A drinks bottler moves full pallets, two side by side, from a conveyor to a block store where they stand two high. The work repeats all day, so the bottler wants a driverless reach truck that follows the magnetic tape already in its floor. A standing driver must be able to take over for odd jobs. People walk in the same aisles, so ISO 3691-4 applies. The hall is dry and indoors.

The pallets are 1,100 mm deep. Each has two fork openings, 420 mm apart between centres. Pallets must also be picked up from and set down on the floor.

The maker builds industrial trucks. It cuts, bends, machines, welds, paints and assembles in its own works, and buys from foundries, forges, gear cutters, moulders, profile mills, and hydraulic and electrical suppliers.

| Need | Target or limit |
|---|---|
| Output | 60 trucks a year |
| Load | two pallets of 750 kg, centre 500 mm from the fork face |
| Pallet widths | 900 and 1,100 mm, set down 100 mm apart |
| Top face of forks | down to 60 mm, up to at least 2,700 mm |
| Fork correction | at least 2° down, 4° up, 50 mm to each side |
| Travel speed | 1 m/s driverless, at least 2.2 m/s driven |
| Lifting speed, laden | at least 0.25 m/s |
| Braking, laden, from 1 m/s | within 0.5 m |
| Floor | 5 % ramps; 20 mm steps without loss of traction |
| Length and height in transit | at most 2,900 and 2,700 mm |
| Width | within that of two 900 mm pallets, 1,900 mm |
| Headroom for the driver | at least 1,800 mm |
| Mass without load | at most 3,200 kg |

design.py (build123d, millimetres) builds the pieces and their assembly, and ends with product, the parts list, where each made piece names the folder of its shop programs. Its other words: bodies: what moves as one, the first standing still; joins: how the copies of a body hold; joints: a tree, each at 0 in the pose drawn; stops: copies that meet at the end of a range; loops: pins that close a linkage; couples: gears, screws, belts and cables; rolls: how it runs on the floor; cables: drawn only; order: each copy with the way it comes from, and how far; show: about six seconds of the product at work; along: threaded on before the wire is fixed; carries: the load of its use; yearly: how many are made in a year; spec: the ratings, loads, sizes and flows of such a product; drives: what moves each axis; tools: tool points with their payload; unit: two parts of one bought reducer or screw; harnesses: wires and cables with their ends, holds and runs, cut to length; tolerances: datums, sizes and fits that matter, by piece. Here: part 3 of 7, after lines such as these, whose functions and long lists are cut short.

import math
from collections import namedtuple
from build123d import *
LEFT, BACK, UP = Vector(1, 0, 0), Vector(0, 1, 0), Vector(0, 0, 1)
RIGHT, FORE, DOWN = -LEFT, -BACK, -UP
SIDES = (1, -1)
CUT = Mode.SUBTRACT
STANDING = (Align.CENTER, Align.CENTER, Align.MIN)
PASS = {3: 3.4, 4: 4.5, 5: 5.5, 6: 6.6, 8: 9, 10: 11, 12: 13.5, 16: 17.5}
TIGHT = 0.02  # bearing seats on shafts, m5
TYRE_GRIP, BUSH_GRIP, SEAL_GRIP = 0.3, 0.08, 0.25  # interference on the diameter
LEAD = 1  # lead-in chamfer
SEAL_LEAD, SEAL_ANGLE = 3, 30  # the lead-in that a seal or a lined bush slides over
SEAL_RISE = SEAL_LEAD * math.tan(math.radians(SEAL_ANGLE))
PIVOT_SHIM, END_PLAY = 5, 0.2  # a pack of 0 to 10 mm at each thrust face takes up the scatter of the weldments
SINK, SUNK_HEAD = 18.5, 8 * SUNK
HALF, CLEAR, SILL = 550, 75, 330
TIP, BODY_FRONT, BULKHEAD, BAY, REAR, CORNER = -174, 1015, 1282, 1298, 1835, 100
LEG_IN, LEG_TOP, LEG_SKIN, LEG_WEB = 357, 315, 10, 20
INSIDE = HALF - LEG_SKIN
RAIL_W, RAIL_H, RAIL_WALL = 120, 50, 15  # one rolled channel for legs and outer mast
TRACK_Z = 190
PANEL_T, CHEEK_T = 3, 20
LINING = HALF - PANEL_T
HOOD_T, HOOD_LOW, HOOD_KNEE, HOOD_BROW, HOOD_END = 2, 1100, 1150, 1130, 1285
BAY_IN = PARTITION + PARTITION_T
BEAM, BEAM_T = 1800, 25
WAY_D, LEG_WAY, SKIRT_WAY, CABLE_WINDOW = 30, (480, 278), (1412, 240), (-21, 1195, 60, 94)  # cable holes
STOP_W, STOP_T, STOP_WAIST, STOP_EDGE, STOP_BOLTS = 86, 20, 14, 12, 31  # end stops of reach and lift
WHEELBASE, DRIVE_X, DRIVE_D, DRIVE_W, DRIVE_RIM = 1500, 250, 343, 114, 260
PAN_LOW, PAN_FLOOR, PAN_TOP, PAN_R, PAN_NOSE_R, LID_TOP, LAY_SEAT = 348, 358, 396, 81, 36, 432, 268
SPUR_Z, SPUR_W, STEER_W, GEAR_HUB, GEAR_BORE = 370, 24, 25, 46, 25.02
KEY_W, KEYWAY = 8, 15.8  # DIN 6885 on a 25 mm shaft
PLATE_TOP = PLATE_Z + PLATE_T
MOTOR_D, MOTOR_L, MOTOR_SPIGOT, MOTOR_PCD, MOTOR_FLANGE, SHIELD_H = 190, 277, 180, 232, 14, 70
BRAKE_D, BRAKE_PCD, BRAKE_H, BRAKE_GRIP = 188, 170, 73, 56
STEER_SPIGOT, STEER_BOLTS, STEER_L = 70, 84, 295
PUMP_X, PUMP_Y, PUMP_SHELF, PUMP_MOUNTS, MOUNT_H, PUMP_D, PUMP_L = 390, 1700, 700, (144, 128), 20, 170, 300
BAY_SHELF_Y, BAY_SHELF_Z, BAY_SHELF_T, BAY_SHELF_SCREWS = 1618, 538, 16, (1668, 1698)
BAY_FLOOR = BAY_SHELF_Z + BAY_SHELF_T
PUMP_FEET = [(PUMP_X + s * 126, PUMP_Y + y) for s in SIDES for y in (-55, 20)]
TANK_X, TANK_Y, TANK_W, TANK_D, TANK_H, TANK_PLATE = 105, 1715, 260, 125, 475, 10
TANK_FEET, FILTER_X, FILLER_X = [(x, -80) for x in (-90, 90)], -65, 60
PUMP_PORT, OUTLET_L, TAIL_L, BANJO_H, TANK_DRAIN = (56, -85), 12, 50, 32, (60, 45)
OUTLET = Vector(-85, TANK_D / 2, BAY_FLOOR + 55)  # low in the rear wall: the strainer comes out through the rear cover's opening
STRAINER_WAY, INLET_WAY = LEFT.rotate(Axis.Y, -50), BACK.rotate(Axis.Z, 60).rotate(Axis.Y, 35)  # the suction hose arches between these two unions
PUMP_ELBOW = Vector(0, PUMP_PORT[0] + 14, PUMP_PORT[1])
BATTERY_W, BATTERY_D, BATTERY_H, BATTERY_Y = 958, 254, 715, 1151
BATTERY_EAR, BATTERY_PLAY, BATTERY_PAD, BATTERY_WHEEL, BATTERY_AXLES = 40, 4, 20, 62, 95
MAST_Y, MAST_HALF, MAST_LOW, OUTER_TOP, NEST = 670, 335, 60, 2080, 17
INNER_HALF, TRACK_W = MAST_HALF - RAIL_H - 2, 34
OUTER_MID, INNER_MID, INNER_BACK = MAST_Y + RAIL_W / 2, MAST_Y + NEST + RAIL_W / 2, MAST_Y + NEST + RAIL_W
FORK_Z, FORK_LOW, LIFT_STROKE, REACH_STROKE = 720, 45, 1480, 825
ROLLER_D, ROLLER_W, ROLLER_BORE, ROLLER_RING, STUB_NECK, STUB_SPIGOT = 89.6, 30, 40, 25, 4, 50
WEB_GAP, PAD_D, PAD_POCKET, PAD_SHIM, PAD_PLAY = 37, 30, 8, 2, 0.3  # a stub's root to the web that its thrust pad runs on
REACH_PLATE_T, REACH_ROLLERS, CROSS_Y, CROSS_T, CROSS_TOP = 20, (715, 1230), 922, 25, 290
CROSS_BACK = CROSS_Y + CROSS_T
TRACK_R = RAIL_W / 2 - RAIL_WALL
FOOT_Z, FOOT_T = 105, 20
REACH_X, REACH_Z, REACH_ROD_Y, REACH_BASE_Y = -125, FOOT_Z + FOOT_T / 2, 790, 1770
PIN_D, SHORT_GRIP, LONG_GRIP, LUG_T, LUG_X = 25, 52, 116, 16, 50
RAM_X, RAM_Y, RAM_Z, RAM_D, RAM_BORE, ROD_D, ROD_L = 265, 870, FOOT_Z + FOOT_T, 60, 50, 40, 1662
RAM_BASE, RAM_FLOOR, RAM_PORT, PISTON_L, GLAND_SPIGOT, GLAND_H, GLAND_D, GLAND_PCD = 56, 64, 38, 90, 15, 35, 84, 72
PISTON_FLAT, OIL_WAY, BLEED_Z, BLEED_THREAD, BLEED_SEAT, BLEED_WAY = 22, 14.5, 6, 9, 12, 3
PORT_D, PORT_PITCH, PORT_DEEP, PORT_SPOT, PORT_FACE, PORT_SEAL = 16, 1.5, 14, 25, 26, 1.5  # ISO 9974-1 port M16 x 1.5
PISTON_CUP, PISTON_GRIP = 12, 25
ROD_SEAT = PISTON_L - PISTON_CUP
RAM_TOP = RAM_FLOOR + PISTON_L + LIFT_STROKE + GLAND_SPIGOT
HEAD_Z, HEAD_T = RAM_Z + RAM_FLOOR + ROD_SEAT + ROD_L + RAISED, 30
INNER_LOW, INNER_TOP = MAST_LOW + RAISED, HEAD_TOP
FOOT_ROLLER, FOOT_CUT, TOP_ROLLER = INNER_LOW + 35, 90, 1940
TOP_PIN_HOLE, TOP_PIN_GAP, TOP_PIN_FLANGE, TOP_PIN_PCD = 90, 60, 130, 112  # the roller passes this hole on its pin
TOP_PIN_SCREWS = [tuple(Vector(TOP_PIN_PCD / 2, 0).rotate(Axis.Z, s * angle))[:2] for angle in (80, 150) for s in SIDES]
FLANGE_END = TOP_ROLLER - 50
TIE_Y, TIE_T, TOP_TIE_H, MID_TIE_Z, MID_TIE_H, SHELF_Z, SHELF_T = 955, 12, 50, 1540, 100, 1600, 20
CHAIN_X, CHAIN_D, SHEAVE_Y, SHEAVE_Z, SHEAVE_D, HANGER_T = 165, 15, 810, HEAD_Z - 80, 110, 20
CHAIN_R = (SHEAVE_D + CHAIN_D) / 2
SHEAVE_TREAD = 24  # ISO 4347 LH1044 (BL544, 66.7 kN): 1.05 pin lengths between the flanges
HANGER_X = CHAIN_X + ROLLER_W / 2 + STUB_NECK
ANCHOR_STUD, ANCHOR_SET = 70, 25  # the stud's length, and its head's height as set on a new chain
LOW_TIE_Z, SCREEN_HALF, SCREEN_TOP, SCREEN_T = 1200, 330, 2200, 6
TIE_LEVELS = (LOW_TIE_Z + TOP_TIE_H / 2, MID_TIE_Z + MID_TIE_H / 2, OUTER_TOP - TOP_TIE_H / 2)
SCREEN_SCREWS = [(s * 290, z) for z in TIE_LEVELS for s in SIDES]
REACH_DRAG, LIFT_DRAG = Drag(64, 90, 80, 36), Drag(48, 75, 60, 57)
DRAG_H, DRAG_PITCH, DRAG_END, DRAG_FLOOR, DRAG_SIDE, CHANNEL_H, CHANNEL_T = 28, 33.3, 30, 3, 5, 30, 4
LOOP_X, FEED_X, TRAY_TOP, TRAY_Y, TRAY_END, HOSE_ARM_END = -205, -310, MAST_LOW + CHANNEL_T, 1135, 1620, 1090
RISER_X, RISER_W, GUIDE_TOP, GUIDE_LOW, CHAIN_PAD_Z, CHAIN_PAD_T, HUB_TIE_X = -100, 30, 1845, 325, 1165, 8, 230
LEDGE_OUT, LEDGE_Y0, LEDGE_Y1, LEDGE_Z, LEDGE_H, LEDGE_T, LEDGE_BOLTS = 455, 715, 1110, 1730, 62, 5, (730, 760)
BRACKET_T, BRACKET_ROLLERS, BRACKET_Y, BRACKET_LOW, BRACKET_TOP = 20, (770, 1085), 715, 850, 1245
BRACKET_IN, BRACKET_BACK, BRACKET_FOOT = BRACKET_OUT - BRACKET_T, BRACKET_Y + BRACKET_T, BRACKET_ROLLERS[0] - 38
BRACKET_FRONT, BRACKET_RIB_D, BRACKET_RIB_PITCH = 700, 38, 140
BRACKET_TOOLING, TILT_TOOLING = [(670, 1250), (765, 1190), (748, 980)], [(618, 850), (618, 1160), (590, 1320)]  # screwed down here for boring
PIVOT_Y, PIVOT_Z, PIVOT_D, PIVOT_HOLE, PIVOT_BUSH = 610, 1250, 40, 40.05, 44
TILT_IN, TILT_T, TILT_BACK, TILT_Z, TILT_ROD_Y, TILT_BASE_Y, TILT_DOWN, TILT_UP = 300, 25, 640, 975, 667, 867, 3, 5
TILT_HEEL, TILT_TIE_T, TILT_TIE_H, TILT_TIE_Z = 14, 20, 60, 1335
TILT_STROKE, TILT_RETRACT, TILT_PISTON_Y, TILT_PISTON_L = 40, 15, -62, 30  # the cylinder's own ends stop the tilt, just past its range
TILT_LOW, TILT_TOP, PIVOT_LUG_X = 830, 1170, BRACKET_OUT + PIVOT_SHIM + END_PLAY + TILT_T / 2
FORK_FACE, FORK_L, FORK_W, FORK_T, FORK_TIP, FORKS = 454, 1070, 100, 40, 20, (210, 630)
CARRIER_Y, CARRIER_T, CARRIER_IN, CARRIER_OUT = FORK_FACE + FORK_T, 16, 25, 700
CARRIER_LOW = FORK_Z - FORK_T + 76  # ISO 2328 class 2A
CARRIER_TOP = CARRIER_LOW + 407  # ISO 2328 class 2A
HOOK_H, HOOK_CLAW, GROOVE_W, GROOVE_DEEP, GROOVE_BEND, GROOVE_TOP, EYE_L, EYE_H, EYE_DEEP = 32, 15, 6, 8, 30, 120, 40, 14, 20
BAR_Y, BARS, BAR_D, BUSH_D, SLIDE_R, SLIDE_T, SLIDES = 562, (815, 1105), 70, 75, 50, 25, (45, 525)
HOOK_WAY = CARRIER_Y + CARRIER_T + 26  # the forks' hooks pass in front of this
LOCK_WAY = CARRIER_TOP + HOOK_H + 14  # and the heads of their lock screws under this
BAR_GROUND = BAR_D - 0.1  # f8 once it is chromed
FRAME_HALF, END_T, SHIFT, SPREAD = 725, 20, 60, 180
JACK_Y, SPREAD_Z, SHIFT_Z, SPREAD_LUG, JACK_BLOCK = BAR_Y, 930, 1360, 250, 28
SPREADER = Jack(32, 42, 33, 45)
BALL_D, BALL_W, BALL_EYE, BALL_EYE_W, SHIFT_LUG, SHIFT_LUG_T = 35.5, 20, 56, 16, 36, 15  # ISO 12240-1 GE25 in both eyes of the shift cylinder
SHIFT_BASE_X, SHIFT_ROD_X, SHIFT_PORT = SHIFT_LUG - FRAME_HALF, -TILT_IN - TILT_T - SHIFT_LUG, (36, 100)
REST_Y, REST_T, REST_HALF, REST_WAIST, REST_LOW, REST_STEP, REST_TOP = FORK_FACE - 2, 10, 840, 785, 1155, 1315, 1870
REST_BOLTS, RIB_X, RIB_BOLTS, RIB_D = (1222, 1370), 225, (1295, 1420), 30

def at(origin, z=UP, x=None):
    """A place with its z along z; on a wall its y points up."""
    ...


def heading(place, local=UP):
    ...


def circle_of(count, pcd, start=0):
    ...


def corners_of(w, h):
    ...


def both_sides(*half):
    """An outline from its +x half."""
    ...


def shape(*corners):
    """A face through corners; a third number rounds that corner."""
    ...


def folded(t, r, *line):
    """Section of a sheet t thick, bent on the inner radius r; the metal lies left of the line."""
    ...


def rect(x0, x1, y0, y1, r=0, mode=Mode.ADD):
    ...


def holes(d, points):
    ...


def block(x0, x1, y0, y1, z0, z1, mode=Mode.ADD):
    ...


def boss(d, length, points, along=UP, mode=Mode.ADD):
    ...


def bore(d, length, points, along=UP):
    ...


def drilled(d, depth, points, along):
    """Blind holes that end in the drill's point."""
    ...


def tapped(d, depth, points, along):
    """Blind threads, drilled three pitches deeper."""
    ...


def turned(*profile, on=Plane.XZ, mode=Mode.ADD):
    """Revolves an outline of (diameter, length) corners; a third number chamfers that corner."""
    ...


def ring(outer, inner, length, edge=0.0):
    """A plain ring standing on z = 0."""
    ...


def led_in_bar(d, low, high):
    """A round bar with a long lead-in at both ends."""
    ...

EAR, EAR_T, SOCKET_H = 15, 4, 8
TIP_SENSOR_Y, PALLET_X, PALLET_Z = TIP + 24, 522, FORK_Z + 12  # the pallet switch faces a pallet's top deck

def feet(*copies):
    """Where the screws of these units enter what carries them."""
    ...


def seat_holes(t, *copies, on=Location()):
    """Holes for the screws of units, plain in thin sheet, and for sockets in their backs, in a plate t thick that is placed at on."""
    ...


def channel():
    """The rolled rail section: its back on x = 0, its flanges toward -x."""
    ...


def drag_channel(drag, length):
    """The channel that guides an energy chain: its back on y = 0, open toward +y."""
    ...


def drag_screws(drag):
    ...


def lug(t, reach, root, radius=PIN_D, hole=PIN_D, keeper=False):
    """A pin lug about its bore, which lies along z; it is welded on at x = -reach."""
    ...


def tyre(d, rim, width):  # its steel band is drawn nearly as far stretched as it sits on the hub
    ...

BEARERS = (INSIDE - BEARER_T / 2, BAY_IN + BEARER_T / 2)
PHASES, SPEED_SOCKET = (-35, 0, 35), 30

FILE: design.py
def end_shield(d, sensor=FORE):
    """The ribbed aluminium end of a motor, with three terminals on +x and the speed sensor's socket."""
    with BuildPart() as part:
        turned((34, 0), (d + 12, 0), (d + 12, SHIELD_H, 5), (34, SHIELD_H))
        with Locations((0, 0, SHIELD_H / 2)), PolarLocations(d / 2 + 4, 20, 9):
            Box(14, 13, SHIELD_H - 26, mode=CUT)
        block(d / 2 - 25, d / 2 + 16, -55, 55, 8, 52)
        bore(8, 16, [(d / 2 + 16, y, 30) for y in PHASES], RIGHT)
        boss(14, 24, [sensor * (d / 2 - 10) + UP * 30], sensor)
    return part.part


def make_traction_stator():
    with BuildPart() as part:
        with BuildSketch():
            Circle(MOTOR_D / 2 + 5)
            for angle in (45, 135):
                SlotCenterToCenter(MOTOR_PCD, 28, rotation=angle)
            holes(PASS[10], circle_of(4, MOTOR_PCD, 45))
        extrude(amount=MOTOR_FLANGE)
        turned((0, -5), (MOTOR_SPIGOT - 0.05, -5, LEAD), (MOTOR_SPIGOT - 0.05, 0), (MOTOR_D, 0), (MOTOR_D, MOTOR_L - SHIELD_H), (0, MOTOR_L - SHIELD_H))
        bore(32.1, 40, [(0, 0, -5)])
        bore(111, MOTOR_L, [(0, 0, 25)])
    return part.part


def make_traction_shield():
    with BuildPart() as part:
        add(end_shield(MOTOR_D))
        tapped(8, 18, [(*p, SHIELD_H) for p in circle_of(3, BRAKE_PCD, 90)], DOWN)
        boss(14, 24, [(SPEED_SOCKET, 10 - MOTOR_D / 2, 30)], FORE)  # second speed sensor, for the safety controller
    return part.part


def make_traction_rotor():
    tip, shoulder = SPUR_Z + 0.5 - PLATE_TOP, SPUR_Z + SPUR_W - PLATE_TOP
    with BuildPart() as part:
        turned((0, tip), (25, tip, LEAD), (25, shoulder), (32, shoulder), (32, 25.2), (110, 25.2), (110, MOTOR_L - SHIELD_H - 0.2), (33.9, MOTOR_L - SHIELD_H - 0.2),
               (33.9, MOTOR_L + 0.2), (25, MOTOR_L + 0.2), (25, MOTOR_L + 30, LEAD), (0, MOTOR_L + 30))
        for z in (tip + 2, MOTOR_L + 3):
            block(0, KEYWAY - 0.3, -KEY_W / 2, KEY_W / 2, z, z + 20)  # keys
        tapped(8, 18, [(0, 0, tip)], UP)
    return part.part


def make_brake_body():
    with BuildPart() as part:
        turned((150, 0), (BRAKE_D, 0), (BRAKE_D, BRAKE_H, 1), (60, BRAKE_H), (60, 10.4), (150, 10.4))
        with Locations(*[(*p, BRAKE_H) for p in circle_of(3, BRAKE_PCD, 90)]):
            CounterBoreHole(4.2, 7, BRAKE_H - BRAKE_GRIP, BRAKE_H)
    return part.part


def make_brake_disc():
    with BuildPart() as part:
        turned((25, 0.2), (147, 0.2), (147, 10.2), (42, 10.2), (42, 25), (25, 25))
        block(0, KEYWAY, -KEY_W / 2, KEY_W / 2, 0, 25, CUT)
    return part.part


def make_steering_motor():  # its spring-applied brake and the encoder lie under the end cap
    with BuildPart() as part:
        with BuildSketch():
            RectangleRounded(104, 104, 10)
            holes(PASS[8], corners_of(STEER_BOLTS, STEER_BOLTS))
        extrude(amount=10)
        turned((0, -20), (STEER_SPIGOT - 0.05, -20, LEAD), (STEER_SPIGOT - 0.05, 0), (86, 0), (86, 95), (98, 100), (98, 130), (92, 130), (92, 215), (98, 215), (98, STEER_L, 6), (0, STEER_L))
        bore(30.1, 60, [(0, 0, -20)])
        boss(20, SOCKET_H, [(0, 0, STEER_L)])
    return part.part


def make_steering_shaft():
    tip, shoulder = LID_TOP - 0.5 - PLATE_TOP, LID_TOP + STEER_W + 1 - PLATE_TOP
    with BuildPart() as part:
        turned((0, tip), (25, tip, LEAD), (25, shoulder), (30, shoulder), (30, 39.8), (0, 39.8))
        block(0, KEYWAY - 0.3, -KEY_W / 2, KEY_W / 2, tip + 2, tip + 24)  # key
        tapped(8, 18, [(0, 0, tip)], UP)
    return part.part


def make_drive_tyre():
    return tyre(DRIVE_D, DRIVE_RIM, DRIVE_W)


# ---------------------------------------------------------------- pump, tank and battery

SHELF_SCREWS = [(x, y) for x in BEARERS for y in BAY_SHELF_SCREWS]


def make_pump_shelf():  # on the frame, clear above the rear axle
    with BuildPart() as part:
        with BuildSketch(Plane.XY.offset(BAY_SHELF_Z)):
            add(shape((BAY_IN + 0.5, BAY_SHELF_Y, 10), (INSIDE + 2, BAY_SHELF_Y, 10), (INSIDE + 2, BEAM - 3, 70), (BAY_IN + 0.5, BEAM - 3, 10)))
            holes(8, PUMP_FEET + [(TANK_X + x, TANK_Y + y) for x, y in TANK_FEET])
            holes(30, [(TANK_X + TANK_DRAIN[0], TANK_Y + TANK_DRAIN[1])])
        extrude(amount=BAY_SHELF_T)
        with Locations(*[(*p, BAY_FLOOR) for p in SHELF_SCREWS]):
            CounterSinkHole(PASS[8] / 2, SINK / 2, BAY_SHELF_T, 90)
    return part.part


def make_pump_bracket():
    high = PUMP_SHELF - BAY_FLOOR - 5
    with BuildPart() as part:
        with BuildSketch(Plane.XZ):
            add(folded(5, 6, (-143, 0), (-100, 0), (-100, high), (100, high), (100, 0), (143, 0)))
        extrude(amount=80, both=True)
        with BuildSketch(Plane.YZ):
            add(shape(*both_sides((14, 31, 8), (45, high - 28, 8))))
        extrude(amount=110, both=True, mode=CUT)
        bore(122, 5, [(0, 0, high)])
        bore(PASS[8], 5, [(*p, high) for p in corners_of(*PUMP_MOUNTS)] + [(x - PUMP_X, y - PUMP_Y, 0) for x, y in PUMP_FEET])
    return part.part


def make_rubber_mount():
    with BuildPart() as part:
        Cylinder(15, MOUNT_H, align=STANDING)
        bore(8, 9, [(0, 0, 0), (0, 0, MOUNT_H - 9)])
    return part.part


PUMP_SHIELD, PUMP_BOLTS = Pos(0, 0, PUMP_L - SHIELD_H) * Rot(0, 0, -90), corners_of(56, 56)


def make_pump_motor():
    with BuildPart() as part:
        with BuildSketch():
            RectangleRounded(PUMP_MOUNTS[0] + 28, PUMP_MOUNTS[1] + 28, 14)
            holes(PASS[8], corners_of(*PUMP_MOUNTS))
        extrude(amount=9)
        Cylinder(PUMP_D / 2, PUMP_L - 2, align=STANDING)
        add(PUMP_SHIELD * end_shield(PUMP_D, BACK))
        tapped(8, 14, PUMP_BOLTS, UP)
    return part.part


def make_gear_pump():
    with BuildPart() as part:
        boss(100, 30, [(0, 0, 0)], DOWN)
        with BuildSketch(Plane.XY.offset(-30)):
            RectangleRounded(84, 84, 18)
        extrude(amount=-100)
        boss(26, PUMP_PORT[0] + PUMP_ELBOW.Y, [PUMP_ELBOW], FORE)  # inlet behind, outlet in front
        with Locations(PUMP_ELBOW):
            Sphere(16)
        boss(26, TAIL_L, [PUMP_ELBOW], INLET_WAY)
        bore(PASS[8], 130, PUMP_BOLTS, DOWN)
    return part.part


def make_tank_wall():
    with BuildPart() as part:
        with BuildSketch():
            add(folded(2, 4, (2 - TANK_W / 2, -TANK_D / 2), (TANK_W / 2, -TANK_D / 2), (TANK_W / 2, TANK_D / 2)))
        extrude(amount=TANK_H)
    return part.part


def make_outlet_wall():
    with BuildPart() as part:
        add(make_tank_wall())
        bore(26, 2, [(-OUTLET.X, -OUTLET.Y, OUTLET.Z - BAY_FLOOR - TANK_PLATE)], BACK)
    return part.part


def make_tank_outlet():
    return ring(40, 24, OUTLET_L)


def make_suction_strainer():  # its swivel elbow points to +x
    with BuildPart() as part:
        turned((0, -125), (21, -125, 2), (21, -OUTLET_L), (24, -OUTLET_L), (24, 0), (36, 0), (36, BANJO_H, LEAD), (0, BANJO_H))
        boss(26, TAIL_L, [(0, 0, BANJO_H / 2)], LEFT)
        with BuildSketch(Plane.XY.offset(BANJO_H)):
            RegularPolygon(13.5, 6, major_radius=False)
        extrude(amount=6)
    return part.part


def make_tank_floor():
    with BuildPart() as part:
        with BuildSketch():
            rect(-TANK_W / 2 - 5, TANK_W / 2 + 5, -95, TANK_D / 2 + 5, 6)
            holes(PASS[8], TANK_FEET)
            holes(12, [TANK_DRAIN])
        extrude(amount=TANK_PLATE)
    return part.part


def make_tank_lid():
    with BuildPart() as part:
        with BuildSketch():
            RectangleRounded(TANK_W + 10, TANK_D + 10, 6)
            holes(62, [(FILTER_X, 0)])
            holes(8, [(FILTER_X + s * 48, 0) for s in SIDES])
            holes(24, [(FILLER_X, 0)])
        extrude(amount=TANK_PLATE)
    return part.part


def make_return_filter():
    with BuildPart() as part:
        with BuildSketch():
            SlotOverall(118, 30)
            holes(PASS[8], [(s * 48, 0) for s in SIDES])
        extrude(amount=10)
        turned((0, -170), (60, -170, 4), (60, 0), (76, 0), (76, 58, 8), (0, 58))
        boss(26, 16, [(0, -34, 28)], FORE)
    return part.part


def make_filler_cap():
    with BuildPart() as part:
        turned((0, -10), (24, -10, LEAD), (24, 0), (34, 0), (34, 25), (50, 25), (50, 48, 4), (0, 48))
    return part.part


TRAY_AXLES = [at((s * (BATTERY_W / 2 + BATTERY_PAD), t * BATTERY_AXLES, LEG_TOP + BATTERY_WHEEL / 2 - SILL), LEFT * s) for s in SIDES for t in SIDES]


def make_battery_tray():  # with the mast reached out and the bar off, it rolls forward under the hood, to be watered or hoisted
    w, d, guide = BATTERY_W / 2, BATTERY_D / 2, LINING - CHEEK_T - BATTERY_PLAY
    with BuildPart() as part:
        Box(BATTERY_W, BATTERY_D, BATTERY_H + BATTERY_EAR, align=STANDING)
        block(4 - w, w - 4, 4 - d, d - 4, 5, 2 * BATTERY_H, CUT)
        block(4 - w, w - 4, -BATTERY_D, BATTERY_D, BATTERY_H, 2 * BATTERY_H, CUT)
        bore(30, BATTERY_W, [(-w, s * 65, BATTERY_H + 7) for s in SIDES], LEFT)  # lifting eyes
        for s in SIDES:
            block(s * 380, s * 440, BODY_FRONT + HOOD_T - BATTERY_Y, -d, 300, 440)  # pads for the retaining bar
            block(s * 380, s * 440, d, BULKHEAD - BATTERY_Y, 300, 440)  # and against the bulkhead
            block(s * w, s * (w + BATTERY_PAD), -d, d, 0, 40)  # bars for the rollers
            with BuildSketch(Plane.XY.offset(200)):
                add(shape((s * w, -d), (s * guide, 50 - d), (s * guide, d - 70), (s * w, d)))  # side guides with a lead-in
            extrude(amount=20)
            with BuildSketch(Plane.XY.offset(240)):
                rect(s * 190, s * 330, -d - 42, -d)  # handles
                rect(s * 202, s * 318, -d - 30, -d, mode=CUT)
            extrude(amount=12)
        for place in TRAY_AXLES:
            bore(16, BATTERY_PAD, [place.position], heading(place, DOWN))
    return part.part


def make_battery_roller_stud():
    with BuildPart() as part:
        turned((0, -18), (16, -18, LEAD), (16, 0), (34, 0), (34, 3), (26, 3), (26, 17), (34, 17), (34, 20), (0, 20))
        with BuildSketch(Plane.XY.offset(20)):
            RegularPolygon(4, 6, major_radius=False)
        extrude(amount=-6, mode=CUT)
    return part.part


def make_battery_roller():
    with BuildPart() as part:
        turned((34.2, 1), (BATTERY_WHEEL, 1, LEAD), (BATTERY_WHEEL, 19, LEAD), (34.2, 19), (34.2, 16.9), (26.1, 16.9), (26.1, 3.1), (34.2, 3.1))
    return part.part


CELL_W, CELL_D, CELL_H = 158, 61, 690
POLES = [(2.5 * CELL_W + 50, s * 1.5 * CELL_D, CELL_H + 22) for s in SIDES]


def make_battery_cells():
    with BuildPart() as part:
        block(-3 * CELL_W, 3 * CELL_W, -2 * CELL_D, 2 * CELL_D, 5, CELL_H - 10)
        with BuildSketch(Plane.XY.offset(CELL_H - 10)), GridLocations(CELL_W, CELL_D, 6, 4):
            Rectangle(CELL_W - 3, CELL_D - 3)
        extrude(amount=10)
        with BuildSketch(Plane.XY.offset(CELL_H)):
            with GridLocations(CELL_W, CELL_D, 6, 4):
                Rectangle(30, 30)  # vent caps
            with GridLocations(CELL_W, CELL_D, 5, 4):
                SlotOverall(84, 26)  # links
            with Locations((POLES[0][0], 0), (-POLES[0][0], CELL_D), (-POLES[0][0], -CELL_D)):
                SlotOverall(87, 26, rotation=90)
        extrude(amount=16)
        boss(26, 22, POLES, DOWN)
        bore(8, 18, POLES, DOWN)
    return part.part


# ---------------------------------------------------------------- reach carriage and outer mast

def outer_rail(s):
    """The rear flange is cut away where the top roller runs in the inner rail."""
    with BuildPart() as part:
        extrude(Plane.XY.offset(MAST_LOW) * channel(), OUTER_TOP - MAST_LOW)
        block(-RAIL_H, -RAIL_WALL, RAIL_W / 2 - RAIL_WALL, RAIL_W / 2, FLANGE_END, OUTER_TOP, CUT)
        bore(TOP_PIN_HOLE, RAIL_WALL, [(0, NEST, TOP_ROLLER)], RIGHT)
        bore(TOP_PIN_GAP, RAIL_WALL, [(0, NEST + TOP_PIN_GAP / 2, TOP_ROLLER)], RIGHT)  # blunts the hole's opening to the rear
        bore(8, RAIL_WALL, [(0, NEST + y, TOP_ROLLER + z) for y, z in TOP_PIN_SCREWS], RIGHT)
        if s > 0:
            bore(8, RAIL_WALL, [(0, y - OUTER_MID, LEDGE_Z + 38) for y in LEDGE_BOLTS], RIGHT)
        else:
            mirror(about=Plane.YZ, mode=Mode.REPLACE)
    return part.part


def make_left_outer_rail():
    return outer_rail(1)


def make_right_outer_rail():
    return outer_rail(-1)


def make_reach_plate():
    with BuildPart() as part:
        with BuildSketch(Plane.YZ):
            add(shape((MAST_Y - 5, CLEAR + 13), (REACH_ROLLERS[1] + 45, CLEAR + 13, 30), (REACH_ROLLERS[1] + 45, CROSS_TOP - 20, 30), (CROSS_BACK + 25, CROSS_TOP + 8, 40),
                      (MAST_Y + RAIL_W - 10, 640), (MAST_Y + 8, 640), (MAST_Y + 8, CROSS_TOP), (MAST_Y - 5, CROSS_TOP - 40)))
            holes(STUB_SPIGOT + 0.2, [(y, TRACK_Z) for y in REACH_ROLLERS])
        extrude(amount=REACH_PLATE_T / 2, both=True)
    return part.part


def make_cross_plate():  # bridges the sensor arm and the reach cylinder
    with BuildPart() as part:
        with BuildSketch(Plane.XZ.offset(-CROSS_BACK)):
            rect(-MAST_HALF, MAST_HALF, CLEAR + 20, CROSS_TOP)
            rect(REACH_X - 38, 85, 0, 145, 12, CUT)
            rect(REACH_X - 38, REACH_X + 38, 0, 178, 12, CUT)
            holes(36, [(s * RAM_X, RAM_Z + RAM_PORT) for s in SIDES])
        extrude(amount=CROSS_T)
        seat_holes(CROSS_T, "Lowering valve-1")
    return part.part

def make_foot_plate():  # carries a ram; the right one takes the reach cylinder's pin
    x, y = -REACH_X, REACH_ROD_Y
    with BuildPart() as part:
        with BuildSketch():
            add(shape((x - 28, y - 26, 15), (190, y - 26), (215, INNER_BACK + 6), (MAST_HALF, INNER_BACK + 6), (MAST_HALF, CROSS_Y), (x + 42, CROSS_Y), (x + 42, y + 26, 8), (x - 28, y + 26, 15)))
            holes(PIN_D, [(x, y)])
            holes(PASS[12], [(RAM_X, RAM_Y)])
        extrude(amount=FOOT_T / 2, both=True)
    return part.part


def mast_tie(high):
    x, y = MAST_HALF + TIE_T, TIE_Y + TIE_T
    with BuildPart() as part:
        with BuildSketch():
            add(folded(TIE_T, 20, (x, MAST_Y + 15), (x, y), (-x, y), (-x, MAST_Y + 15)))
        extrude(amount=high)
        bore(6, TIE_T, [(p[0], y, high / 2) for p in SCREEN_SCREWS[:2]], FORE)
    return part.part


def make_top_tie():
    return mast_tie(TOP_TIE_H)


def make_middle_tie():
    with BuildPart() as part:
        add(mast_tie(MID_TIE_H))
        seat_holes(TIE_T, "Wire encoder-2", on=Pos(0, 0, MID_TIE_Z))
    return part.part


def make_mast_screen():  # a clear pane over the mast's whole width, from under the hood's brow to above the top tie
    with BuildPart() as part:
        with BuildSketch(Plane.XZ):
            rect(-SCREEN_HALF, SCREEN_HALF, LOW_TIE_Z, SCREEN_TOP, 15)
            holes(8, SCREEN_SCREWS)
            holes(WAY_D, [(0, TIE_LEVELS[1])])
            with Locations((RISER_X, TIE_LEVELS[0] - 10), (RISER_X, TIE_LEVELS[1]), (HUB_TIE_X, TIE_LEVELS[1])):
                RectangleRounded(50, 66, 8, mode=CUT)  # round the tie bridges; the ties close these from behind
            with Locations((RISER_X, GUIDE_TOP + 55)):
                RectangleRounded(34, 50, 12, mode=CUT)  # the carriage's hoses
        extrude(amount=-SCREEN_T)
    return part.part


def make_anchor_shelf():  # holds a chain's dead end and steadies a ram
    with BuildPart() as part:
        with BuildSketch():
            add(shape((CHAIN_X - 28, 830, 15), (MAST_HALF, 830), (MAST_HALF, TIE_Y - 22), (MAST_HALF - 22, TIE_Y), (CHAIN_X - 28, TIE_Y)))
            holes(RAM_D + 1, [(RAM_X, RAM_Y)])
            holes(PASS[16], [(CHAIN_X, SHEAVE_Y + CHAIN_R)])
        extrude(amount=SHELF_T / 2, both=True)
    return part.part


def make_hose_riser():
    with BuildPart() as part:
        with BuildSketch():
            RectangleRounded(RISER_W, RISER_W, 4)
            RectangleRounded(RISER_W - 4, RISER_W - 4, 2, mode=CUT)
        extrude(amount=GUIDE_TOP - DRAG_END - CROSS_TOP)
    return part.part


def make_riser_plug():
    with BuildPart() as part:
        with BuildSketch():
            RectangleRounded(RISER_W, RISER_W, 4)
        extrude(amount=4)
        with BuildSketch():
            RectangleRounded(RISER_W - 4, RISER_W - 4, 2)
        extrude(amount=-12)
    return part.part


def make_chain_guide():
    return drag_channel(LIFT_DRAG, GUIDE_TOP - GUIDE_LOW)


def make_chain_pad():  # carries the lift's energy chain on the bracket
    with BuildPart() as part:
        Box(LIFT_DRAG.width, DRAG_END, CHAIN_PAD_T, align=STANDING)
        bore(5, CHAIN_PAD_T, drag_screws(LIFT_DRAG))
    return part.part


def make_hose_arm():
    with BuildPart() as part:
        block(-35, 35, 0, HOSE_ARM_END - CROSS_BACK, -8, 0)
        bore(5, 8, [(x, HOSE_ARM_END - CROSS_BACK - DRAG_END / 2) for x, _ in drag_screws(REACH_DRAG)], DOWN)
    return part.part


def make_hose_stay():
    with BuildPart() as part:
        block(-15, 15, 0, 205, -8, 0)
    return part.part


def make_mast_ledge():
    w = LEDGE_OUT - MAST_HALF
    with BuildPart() as part:
        with BuildSketch(Plane.XZ.offset(-LEDGE_Y1)):
            add(folded(LEDGE_T, 5, (0, LEDGE_H), (0, 0), (w, 0), (w, LEDGE_H)))
        extrude(amount=LEDGE_Y1 - LEDGE_Y0)
        block(w - 14, w, LEDGE_Y0, LEDGE_BOLTS[1] + 16, 0, LEDGE_H, CUT)
        bore(PASS[8], LEDGE_T, [(0, y, 38) for y in LEDGE_BOLTS], LEFT)
        seat_holes(LEDGE_T, "Mast hub-1", "Mast camera-1", on=Pos(MAST_HALF, 0, LEDGE_Z))
    return part.part


CLIP_Z = STUB_NECK + ROLLER_RING
STUB_TIP = CLIP_Z + 4.5
PAD_FLOOR = STUB_TIP - PAD_POCKET


def roller_seat():
    """From the shoulder of a roller's stub to its tip, with a DIN 471 groove."""
    d = ROLLER_BORE + TIGHT
    return [(d, STUB_NECK), (d, CLIP_Z), (37.5, CLIP_Z), (37.5, CLIP_Z + 1.85), (d, CLIP_Z + 1.85), (d, STUB_TIP, 0.5), (0, STUB_TIP)]


def make_thrust_pad():  # takes the side load and keeps the roller's face 3 mm off the greased web; a screw in its thread draws it out
    long = WEB_GAP - PAD_PLAY - PAD_SHIM - PAD_FLOOR
    with BuildPart() as part:
        turned((8, 0), (PAD_D + 0.04, 0, LEAD), (PAD_D + 0.04, long, LEAD), (8, long))
    return part.part


def make_pad_shim():  # a pack of 0 to 4 mm, picked to suit the welded frames' gauge
    return ring(28, 20, PAD_SHIM)


def make_roller_stub():  # its full-section spigot is welded all round from behind, in a bevel 10 deep, and ground flush
    with BuildPart() as part:
        turned((0, -RAIL_WALL), (STUB_SPIGOT - 18, -RAIL_WALL), (STUB_SPIGOT, 10 - RAIL_WALL), (STUB_SPIGOT, 0), (58, 0), (58, 2.5), (52, 2.5), (52, STUB_NECK), *roller_seat())
        bore(PAD_D, PAD_POCKET, [(0, 0, PAD_FLOOR)])
    return part.part


def make_top_roller_pin():  # takes its roller, circlip and pad on the bench, and goes in with them from outside
    spigot, back = TOP_PIN_HOLE - 0.05, -RAIL_WALL - 8
    with BuildPart() as part:
        turned((0, back), (TOP_PIN_FLANGE, back, LEAD), (TOP_PIN_FLANGE, -RAIL_WALL), (spigot, -RAIL_WALL), (spigot, 0, LEAD), (52, 0), (52, STUB_NECK), *roller_seat())
        bore(PAD_D, PAD_POCKET, [(0, 0, PAD_FLOOR)])
        bore(PASS[8], 8, [(*p, -RAIL_WALL) for p in TOP_PIN_SCREWS], DOWN)
    return part.part


def roller_inner():
    with BuildPart() as part:
        turned((ROLLER_BORE, 0, 0.5), (54, 0), (54, 5), (68, 5, 3), (68, 20, 3), (54, 20), (54, ROLLER_RING), (ROLLER_BORE, ROLLER_RING, 0.5))
    return part.part


ROLLER_ROOM = [(66, ROLLER_W), (66, 24), (54.4, 24), (54.4, 20.1), (68.1, 20.1, 3), (68.1, 4.9, 3), (54.4, 4.9), (54.4, 1), (66, 1), (66, 0)]


def make_roller_inner():
    return roller_inner()


def make_roller():  # sold in steps of diameter, and picked to suit the rail
    with BuildPart() as part:
        turned((ROLLER_D, 0, 1), (ROLLER_D, ROLLER_W, 2), *ROLLER_ROOM)
    return part.part


def make_sheave_inner():
    return roller_inner()


def make_sheave():
    flange = (ROLLER_W - SHEAVE_TREAD) / 2
    with BuildPart() as part:
        turned((126, 0), (126, flange - 0.5), (SHEAVE_D, flange), (SHEAVE_D, ROLLER_W - flange), (126, ROLLER_W - flange + 0.5), (126, ROLLER_W), *ROLLER_ROOM)
    return part.part


def make_chain_anchor():
    with BuildPart() as part:
        block(-13, 13, -10, 10, 0, 42)
        block(-8, 8, -10, 10, 16, 42, CUT)
        boss(6, 26, [(-13, 0, 32)], LEFT)
        boss(16, ANCHOR_STUD, [(0, 0, 0)], DOWN)
    return part.part


def clevis(y, toward):
    """A fork end round an upright pin at y, closed on the side toward."""
    block(-22, 22, y - toward * 22, y + toward * 36, -SHORT_GRIP / 2, SHORT_GRIP / 2)
    block(-22, 22, y - toward * 22, y + toward * 28, -FOOT_T / 2 - 0.5, FOOT_T / 2 + 0.5, CUT)
    bore(PIN_D, SHORT_GRIP, [(0, y, -SHORT_GRIP / 2)])


REACH_PORTS = (1385, 1345)
REACH_PISTON = REACH_BASE_Y - 45


def make_reach_barrel():
    nose = REACH_ROD_Y + 40
    with BuildPart() as part:
        boss(60, REACH_BASE_Y - 32 - nose, [(0, nose, 0)], BACK)
        clevis(REACH_BASE_Y, -1)
        boss(12, REACH_STROKE + 40, [(0, nose + 35, 34)], BACK)  # steel pipes lead both ports to one block
        block(-12, 12, REACH_PORTS[1] - 18, REACH_PORTS[0] + 18, 26, 54)
        bore(50, REACH_STROKE + 35, [(0, REACH_PISTON, 0)], FORE)
        bore(30.1, 60, [(0, nose, 0)], BACK)
    return part.part


def make_reach_rod():
    with BuildPart() as part:
        boss(30, REACH_PISTON - REACH_ROD_Y - 32, [(0, REACH_PISTON, 0)], FORE)
        boss(49.9, 35, [(0, REACH_PISTON, 0)], FORE)
        clevis(REACH_ROD_Y, 1)
    return part.part


# ---------------------------------------------------------------- lift rams

def ram_plug():
    with BuildPart() as part:
        turned((0, 0), (RAM_D, 0, LEAD), (RAM_D, RAM_BASE, 2), (RAM_BORE - 0.2, RAM_BASE), (RAM_BORE - 0.2, RAM_FLOOR, LEAD), (0, RAM_FLOOR))
    return part.part


def make_ram_base():
    with BuildPart() as part:
        add(ram_plug())
        tapped(12, 18, [(0, 0, 0)], UP)
        drilled(OIL_WAY, RAM_FLOOR - RAM_PORT, [(0, 0, RAM_FLOOR)], DOWN)
        drilled(OIL_WAY, RAM_D / 2, [(0, RAM_D / 2, RAM_PORT)], FORE)
        bore(PORT_D, PORT_DEEP, [(0, PORT_FACE, RAM_PORT)], FORE)
        bore(PORT_SPOT, RAM_D / 2, [(0, PORT_FACE, RAM_PORT)], BACK)  # spot face for the sealing ring
    return part.part


def make_port_seal():
    return ring(22, PORT_D + 0.2, PORT_SEAL)


def make_ram_tube():  # bought in honed, H8; its mouth leads the gland's O-ring in
    long = RAM_TOP - RAM_BASE
    with BuildPart() as part:
        turned((RAM_BORE, 0), (RAM_D, 0), (RAM_D, long), (RAM_BORE + 2 * SEAL_RISE, long), (RAM_BORE, long - SEAL_LEAD))
    return part.part


def make_ram_collar():
    with BuildPart() as part:
        add(ring(GLAND_D, RAM_D + 0.3, 15))
        bore(6, 15, circle_of(6, GLAND_PCD))
    return part.part


def make_ram_gland():
    d, spigot = ROD_D + 0.1, RAM_BORE - 0.1
    with BuildPart() as part:
        turned((d, -GLAND_SPIGOT, 0.5), (spigot, -GLAND_SPIGOT, LEAD), (spigot, -9), (45, -9), (45, -5), (spigot, -5), (spigot, 0), (GLAND_D, 0), (GLAND_D, GLAND_H, LEAD),
               (48, GLAND_H), (48, GLAND_H - 5), (d, GLAND_H - 5), (d, 20), (50, 20), (50, 12), (d, 12))
        bore(PASS[6], GLAND_H, circle_of(6, GLAND_PCD))
        tapped(6, BLEED_THREAD, [(0, GLAND_D / 2, BLEED_Z)], FORE)
        bore(BLEED_WAY, GLAND_D / 2, [(0, GLAND_D / 2, BLEED_Z)], FORE)
    return part.part


def make_bleed_screw():  # lets the air out under the rod seal; its cone shuts on the drill's point
    with BuildPart() as part:
        turned((0, -BLEED_SEAT - 1.2), (1, -BLEED_SEAT - 1.2), (4.5, -BLEED_SEAT - 0.15), (4.5, -7), (6, -7), (6, 12, LEAD), (0, 12))
        with BuildSketch(Plane.XY.offset(2)):
            RegularPolygon(4, 6, major_radius=False)
        extrude(amount=5)
    return part.part


def make_ram_rod():
    with BuildPart() as part:
        led_in_bar(ROD_D, 0, ROD_L)
        tapped(12, 26, [(0, 0, 0)], UP)
        tapped(12, 26, [(0, 0, ROD_L)], DOWN)
    return part.part


def make_ram_piston():  # guides the rod, whose ground end its H7 cup centres, and ends its stroke; oil passes along the flat
    d, cup, head = RAM_BORE - 0.2, ROD_D + 0.04, ROD_SEAT - PISTON_GRIP
    with BuildPart() as part:
        turned((20, 0), (d, 0, LEAD), (d, PISTON_L, 0.5), (cup, PISTON_L, 0.5), (cup, ROD_SEAT), (PASS[12], ROD_SEAT), (PASS[12], head), (20, head))
        block(PISTON_FLAT, 30, -20, 20, 0, PISTON_L, CUT)
    return part.part


def make_rod_seal():  # U-cup 40 x 50 x 7, its lips at their free size
    with BuildPart() as part:
        turned((ROD_D - 1.2, 0), (43, 0), (45, 4), (47, 0), (50.6, 0), (50.6, 2), (50, 4), (50, 7), (ROD_D, 7), (ROD_D, 5), (ROD_D - 1.2, 3))
    return part.part


def make_wiper():
    with BuildPart() as part:
        turned((42, 0), (48.8, 0), (48.8, 5), (44, 5), (41, 7), (ROD_D - 0.8, 7), (ROD_D - 0.8, 6))
    return part.part


def make_o_ring():
    with BuildPart() as part:
        Torus(24, 1.5)
    return part.part


ELBOW_L = CROSS_BACK + 21 - RAM_Y - PORT_FACE - PORT_SEAL


def make_burst_valve():  # banjo end toward +x
    with BuildPart() as part:
        turned((0, -12), (PORT_D, -12, LEAD), (PORT_D, 0), (24, 0), (24, ELBOW_L + 12, 2), (0, ELBOW_L + 12))
        boss(14, 15, [(0, 0, ELBOW_L)], LEFT)
        bore(8, ELBOW_L + 16, [(0, 0, -12)])
        bore(7, 15, [(0, 0, ELBOW_L)], LEFT)
    return part.part


# ---------------------------------------------------------------- inner mast and lift bracket

def inner_rail(s):
    """A one-piece I section; the front flange is cut away where the foot roller runs in the outer rail."""
    w = RAIL_W / 2
    with BuildPart() as part:
        with BuildSketch():
            add(channel())
            for t in SIDES:
                rect(0, TRACK_W, t * TRACK_R, t * w)
        extrude(amount=INNER_TOP - INNER_LOW)
        block(0, TRACK_W, -w, -TRACK_R, 0, FOOT_CUT, CUT)
        bore(STUB_SPIGOT + 0.2, RAIL_WALL, [(0, -NEST, FOOT_ROLLER - INNER_LOW)], RIGHT)
        bore(10, RAIL_WALL, [(0, t * STOP_BOLTS, INNER_TOP - STOP_EDGE - INNER_LOW) for t in SIDES], RIGHT)
        if s < 0:
            mirror(about=Plane.YZ, mode=Mode.REPLACE)
    return part.part


def make_left_inner_rail():
    return inner_rail(1)


def make_right_inner_rail():
    return inner_rail(-1)


def make_head_plate():
    with BuildPart() as part:
        with BuildSketch(Plane.XY.offset(HEAD_Z)):
            add(shape(*both_sides((76, 898, 15), (76, INNER_BACK, 10), (INNER_HALF + TRACK_W, INNER_BACK), (INNER_HALF + TRACK_W, 905, 20), (260, 944, 20))))
            holes(PASS[12], [(s * RAM_X, RAM_Y) for s in SIDES])
        extrude(amount=HEAD_T)
    return part.part


def make_head_gusset():
    with BuildPart() as part:
        with BuildSketch(Plane.YZ):
            add(shape((0, 0), (0, -100), (12, -100), (42, -15), (42, 0)))
        extrude(amount=7.5, both=True)
    return part.part


def make_sheave_hanger():
    with BuildPart() as part:
        with BuildSketch(Plane.YZ):
            add(shape((-43, -43, 35), (38, -43, 30), (95, 35, 20), (95, HEAD_Z - SHEAVE_Z), (-3, HEAD_Z - SHEAVE_Z), (-43, 30, 20)))
            holes(STUB_SPIGOT + 0.2, [(0, 0)])
        extrude(amount=HANGER_T / 2, both=True)
    return part.part


def make_foot_tie():
    with BuildPart() as part:
        block(-INNER_HALF - 20, INNER_HALF + 20, 0, 20, 0, 50)
    return part.part


def make_bracket_cheek():
    with BuildPart() as part:
        with BuildSketch(Plane.YZ):
            add(shape((BRACKET_FRONT, BRACKET_FOOT, 15), (795, BRACKET_FOOT, 15), (795, 1215, 30), (690, PIVOT_Z + 42, 30), (PIVOT_Y - 42, PIVOT_Z + 42, 40), (PIVOT_Y - 42, PIVOT_Z - 42, 40),
                      (660, PIVOT_Z - 50, 20), (BRACKET_FRONT, 1120, 20)))
            holes(PIVOT_BUSH, [(PIVOT_Y, PIVOT_Z)])
            holes(STUB_SPIGOT + 0.2, [(INNER_MID, z) for z in BRACKET_ROLLERS])
            holes(PASS[6], BRACKET_TOOLING)
        extrude(amount=BRACKET_T / 2, both=True)
    return part.part


def make_bracket_plate():
    with BuildPart() as part:
        with BuildSketch(Plane.XZ.offset(-BRACKET_BACK)):
            rect(-BRACKET_IN, BRACKET_IN, BRACKET_LOW, BRACKET_TOP)
            rect(LUG_T / 2 - LUG_X, LUG_X - LUG_T / 2, TILT_Z - 48, TILT_Z + 48, 10, CUT)
        extrude(amount=BRACKET_T)
        seat_holes(BRACKET_T, "Tilt valve-1")
    return part.part


def make_bracket_rib():  # one above and one below the window carry the tilt cylinder's thrust out to the cheeks
    with BuildPart() as part:
        with BuildSketch():
            add(shape(*both_sides((LUG_X + LUG_T, BRACKET_Y - BRACKET_RIB_D, 100), (BRACKET_IN, BRACKET_FRONT), (BRACKET_IN, BRACKET_Y))))
        extrude(amount=BRACKET_T / 2, both=True)
    return part.part


def make_long_lug():
    return lug(LUG_T, TILT_BASE_Y - BRACKET_BACK, 130, keeper=True)


def make_anchor_lug():
    with BuildPart() as part:
        with BuildSketch():
            add(shape((CHAIN_X - 21, BRACKET_BACK), (BRACKET_IN, BRACKET_BACK), (BRACKET_IN, 763), (HANGER_X - 2, 763), (CHAIN_X + 9, 772), (CHAIN_X - 21, 772, 10)))
            holes(PASS[16], [(CHAIN_X, SHEAVE_Y - CHAIN_R + 3)])
        extrude(amount=SHELF_T / 2, both=True)
    return part.part


def make_pivot_bush():  # wrapped, 40 x 44 x 20
    return ring(PIVOT_BUSH + BUSH_GRIP, PIVOT_D + 0.12, BRACKET_T, 0.4)


def make_pivot_shim():  # DIN 988, greased
    return ring(50, PIVOT_D + 0.2, PIVOT_SHIM)


SHAFT_HALF = TILT_IN + TILT_T + PIVOT_SHIM + END_PLAY


def make_tilt_shaft():
    d = PIVOT_D
    half = [(d, SHAFT_HALF), (37.5, SHAFT_HALF), (37.5, SHAFT_HALF + 1.85), (d, SHAFT_HALF + 1.85), (d, SHAFT_HALF + 6, LEAD), (0, SHAFT_HALF + 6)]
    with BuildPart() as part:
        turned(*[(c[0], -c[1], *c[2:]) for c in reversed(half)], *half)
    return part.part


def make_pivot_lug():  # carries the tilt shaft right beside its bush
    with BuildPart() as part:
        with BuildSketch(Plane.YZ):
            add(shape((TILT_BACK - TILT_T, TILT_TOP), (TILT_BACK, TILT_TOP), (TILT_BACK, 1060), (655, 1060), (672, TILT_TOP, 30), (PIVOT_Y + 42, PIVOT_Z + 42, 35),
                      (PIVOT_Y - 42, PIVOT_Z + 42, 35), (PIVOT_Y - 42, PIVOT_Z - 30, 30)))
            holes(PIVOT_HOLE, [(PIVOT_Y, PIVOT_Z)])
        extrude(amount=TILT_T / 2, both=True)
    return part.part


TILT_PORTS = (-108, -78)
TILT_SPAN = TILT_BASE_Y - TILT_ROD_Y


def cross_eye(y):
    boss(48, 2 * LUG_X - LUG_T - 2, [(LUG_T / 2 + 1 - LUG_X, y, 0)], LEFT)
    bore(PIN_D, 2 * LUG_X, [(-LUG_X, y, 0)], LEFT)


def make_tilt_barrel():
    with BuildPart() as part:
        boss(73, 135, [(0, -20, 0)], FORE)
        cross_eye(0)
        boss(16, 12, [(0, y, -32) for y in TILT_PORTS], DOWN)
        bore(63, TILT_STROKE + TILT_PISTON_L, [(0, TILT_PISTON_Y + TILT_RETRACT, 0)], FORE)
        bore(35.1, 50, [(0, -110, 0)], FORE)
    return part.part


def make_tilt_rod():
    with BuildPart() as part:
        boss(62.9, TILT_PISTON_L, [(0, TILT_PISTON_Y, 0)], FORE)
        boss(35, TILT_SPAN - 70, [(0, TILT_PISTON_Y, 0)], FORE)
        cross_eye(-TILT_SPAN)
    return part.part


# ---------------------------------------------------------------- tilt frame and four-fork carriage

def make_tilt_cheek():  # its heel is cut back to pass the outer rail with laden forks tilted down
    nose, (low, high) = BAR_Y - SLIDE_R, BARS
    with BuildPart() as part:
        with BuildSketch(Plane.YZ):
            add(shape((nose, low - SLIDE_R, 48), (TILT_BACK - TILT_HEEL, low - SLIDE_R, 30), (TILT_BACK, TILT_LOW), (TILT_BACK, 1195),
                      (PIVOT_Y + 42, 1215), (PIVOT_Y + 42, 1290, 30), (JACK_Y + 33, SHIFT_Z + 38, 6),
                      (JACK_Y - 35, SHIFT_Z + 38, 6), (HOOK_WAY, high + SLIDE_R - 5), (nose, high + 22, 15), (nose, high - SLIDE_R, 35), (598, high - 65, 15), (598, low + 65, 15),
                      (nose, low + SLIDE_R, 35)))
            holes(BUSH_D, [(BAR_Y, z) for z in BARS])
            holes(PIVOT_HOLE, [(PIVOT_Y, PIVOT_Z)])
            holes(PASS[6], TILT_TOOLING)
        extrude(amount=TILT_T / 2, both=True)
    return part.part


def make_tilt_plate():
    with BuildPart() as part:
        with BuildSketch(Plane.XZ.offset(-TILT_BACK)):
            rect(-TILT_IN, TILT_IN, TILT_LOW, TILT_TOP)
        extrude(amount=TILT_T)
    return part.part


def make_tilt_tie():  # closes the frame's top, so that both cheeks take the shift cylinder's thrust
    with BuildPart() as part:
        Box(2 * TILT_IN, TILT_TIE_T, TILT_TIE_H)
    return part.part


def make_slide_bush():  # wrapped, 70 x 75 x 25
    return ring(BUSH_D + BUSH_GRIP, BAR_D + 0.1, SLIDE_T, 0.6)


def make_guide_bar():
    with BuildPart() as part:
        led_in_bar(BAR_GROUND, -FRAME_HALF, FRAME_HALF)
        for s in SIDES:
            tapped(16, 30, [(0, 0, s * FRAME_HALF)], DOWN * s)
    return part.part


def make_end_plate():
    near, far = CARRIER_Y + CARRIER_T + 4, BAR_Y + SLIDE_R
    with BuildPart() as part:
        with BuildSketch(Plane.YZ):
            add(shape((near, 776, 10), (far, 776, 20), (far, 1410, 20), (REST_Y, 1410), (REST_Y, LOCK_WAY), (HOOK_WAY, LOCK_WAY, 6), (HOOK_WAY, 1142, 6), (near, 1135)))
            holes(PASS[16], [(BAR_Y, z) for z in BARS])
            holes(SPREADER.barrel + 1, [(JACK_Y, SPREAD_Z)])
            holes(10, [(JACK_Y, SPREAD_Z + s * SPREADER.bolts) for s in SIDES])
        extrude(amount=END_T / 2, both=True)
        tapped(12, 24, [(0, REST_Y, z) for z in REST_BOLTS], BACK)
    return part.part


def jack_barrel(jack, stroke):
    """A cylinder with a 20 mm rod along z, its port block bolted on at z = 0."""
    with BuildPart() as part:
        block(-26, 26, -jack.flange, jack.flange, -JACK_BLOCK, 0)
        boss(jack.barrel, stroke + 115, [(0, 0, 0)])
        bore(jack.bore, stroke + 30, [(0, 0, 40)])
        bore(20.1, stroke + 80, [(0, 0, 40)])
        with Locations(*[at((0, s * jack.bolts, -JACK_BLOCK), DOWN) for s in SIDES]):
            CounterBoreHole(PASS[10] / 2, 9, 10, JACK_BLOCK)
    return part.part


def jack_rod(jack, out, end):
    with BuildPart() as part:
        boss(jack.bore - 0.1, 30, [(0, 0, 40 + out)])
        boss(20, end - 40 - out, [(0, 0, 40 + out)])
        tapped(12, 28, [(0, 0, end)], DOWN)
    return part.part


SPREAD_END = FRAME_HALF + END_T - SPREAD_LUG


def make_spread_barrel():
    return jack_barrel(SPREADER, SPREAD)


def make_spread_rod():
    return jack_rod(SPREADER, SPREAD, SPREAD_END)


def ball_eye(z, neck):
    """An eye at z with the seat of a spherical plain bearing about y; its neck reaches to z + neck."""
    boss(BALL_EYE, BALL_EYE_W, [(0, -BALL_EYE_W / 2, z)], BACK)
    block(-17, 17, -BALL_EYE_W / 2, BALL_EYE_W / 2, z, z + neck)
    with Locations(at((0, 0, z), BACK)):
        Sphere(BALL_D / 2 + 0.04, mode=CUT)


def make_shift_barrel():  # 40/20 x 120; it hangs on a ball at each end, so that the frames' flexing puts no side load on the rod
    with BuildPart() as part:
        boss(50, 2 * SHIFT + 75, [(0, 0, 30)])
        block(-22, 22, 10, SHIFT_PORT[0] + 9, SHIFT_PORT[1] - 40, SHIFT_PORT[1])
        bore(40, 2 * SHIFT + 25, [(0, 0, 40)])
        bore(20.1, 2 * SHIFT + 80, [(0, 0, 40)])
        ball_eye(0, 32)
    return part.part


def make_shift_rod():
    span = SHIFT_ROD_X - SHIFT_BASE_X
    with BuildPart() as part:
        boss(39.9, 25, [(0, 0, 40 + SHIFT)])
        boss(20, span - SHIFT - 70, [(0, 0, 40 + SHIFT)])
        ball_eye(span, -38)
    return part.part


def make_shift_ball():
    with BuildPart() as part:
        Sphere(BALL_D / 2)
        Box(BALL_EYE, BALL_EYE, BALL_W, mode=Mode.INTERSECT)
        Cylinder(PIN_D / 2, BALL_W, mode=CUT)
    return part.part


def make_shift_lug():
    return lug(SHIFT_LUG_T, SHIFT_LUG, 2 * PIN_D + 2)


CARRIER_TAB = (320, 1200)


def make_fork_carrier():
    x, z = CARRIER_TAB
    with BuildPart() as part:
        with BuildSketch(Plane.XZ):
            rect(CARRIER_IN, CARRIER_OUT, CARRIER_LOW, CARRIER_TOP, 5)
            rect(x - 22, x + 22, CARRIER_TOP - 20, z, 5)
            rect(PALLET_X - 50, PALLET_X + 50, PALLET_Z - 17, CARRIER_LOW + 20, 10)
            rect(335, 500, 995, 1082, 25, CUT)
            for fork in FORKS:
                rect(fork - NOTCH_W / 2, fork + NOTCH_W / 2, CARRIER_TOP - NOTCH_DEEP, z, mode=CUT)  # ISO 2328 locking notches
            holes(5, [(p.X, p.Z) for p in feet("Sensor splitter-1", "Pallet switch-1")])
        extrude(amount=CARRIER_T / 2, both=True)
    return part.part


def make_slide_lug():  # its root is narrowed to let the forks' hooks slide past
    return lug(SLIDE_T, BAR_Y - CARRIER_Y - CARRIER_T, 68, SLIDE_R, BUSH_D)


def make_spread_lug():
    return lug(20, JACK_Y - CARRIER_Y - CARRIER_T, 70, 22, PASS[12])


HOOK_PLAY, NOTCH_W, NOTCH_DEEP = 0.5, 16.5, 14
FORK_LOCK = (0, FORK_T + (CARRIER_T + HOOK_PLAY) / 2, CARRIER_TOP - FORK_Z)


def eye_seat(s):
    return Vector(s * (FORK_W / 2 - EYE_DEEP), EYE_L / 2 - FORK_L, -FORK_TIP / 2)


def fork(s):
    """A forged fork arm with ISO 2328 class 2A hooks; origin in the heel's inner corner."""
    back, low, top = FORK_T + CARRIER_T + HOOK_PLAY, CARRIER_LOW - FORK_Z - HOOK_PLAY, CARRIER_TOP - FORK_Z
    side, mid, flank = s * FORK_W / 2, -FORK_TIP / 2, HOOK_CLAW * math.tan(math.radians(20))
    with BuildPart() as part:
        with BuildSketch(Plane.YZ):
            add(shape((-FORK_L, 0), (-FORK_L, -FORK_TIP), (-450, -FORK_T), (FORK_T, -FORK_T, 35), (FORK_T, low - 24), (back + 20, low - 24, 8), (back + 20, low + HOOK_CLAW, 4),
                      (back + flank, low + HOOK_CLAW), (back, low), (FORK_T, low), (FORK_T, top), (back, top), (back + flank, top - HOOK_CLAW), (back + 20, top - HOOK_CLAW, 4),
                      (back + 20, top + HOOK_H, 10), (0, top + HOOK_H, 6), (0, 0, 22)))
        extrude(amount=FORK_W / 2, both=True)
        with BuildSketch(Plane.YZ.offset(side)):  # the sensor's cable lies in the side s, round the heel and up the shank
            add(folded(GROOVE_W, GROOVE_BEND - GROOVE_W / 2, (-FORK_L, mid - GROOVE_W / 2), ((FORK_T + GROOVE_W) / 2, mid - GROOVE_W / 2), ((FORK_T + GROOVE_W) / 2, GROOVE_TOP)))
        extrude(amount=GROOVE_DEEP, both=True, mode=CUT)
        block(side, side - s * EYE_DEEP, -FORK_L, EYE_L + 10 - FORK_L, mid - EYE_H / 2, mid + EYE_H / 2, CUT)
        tapped(3, 8, [eye_seat(s)], RIGHT * s)
        bore(16, HOOK_H, [FORK_LOCK])
    return part.part


def make_left_hand_fork():
    return fork(-1)


def make_right_hand_fork():
    return fork(1)
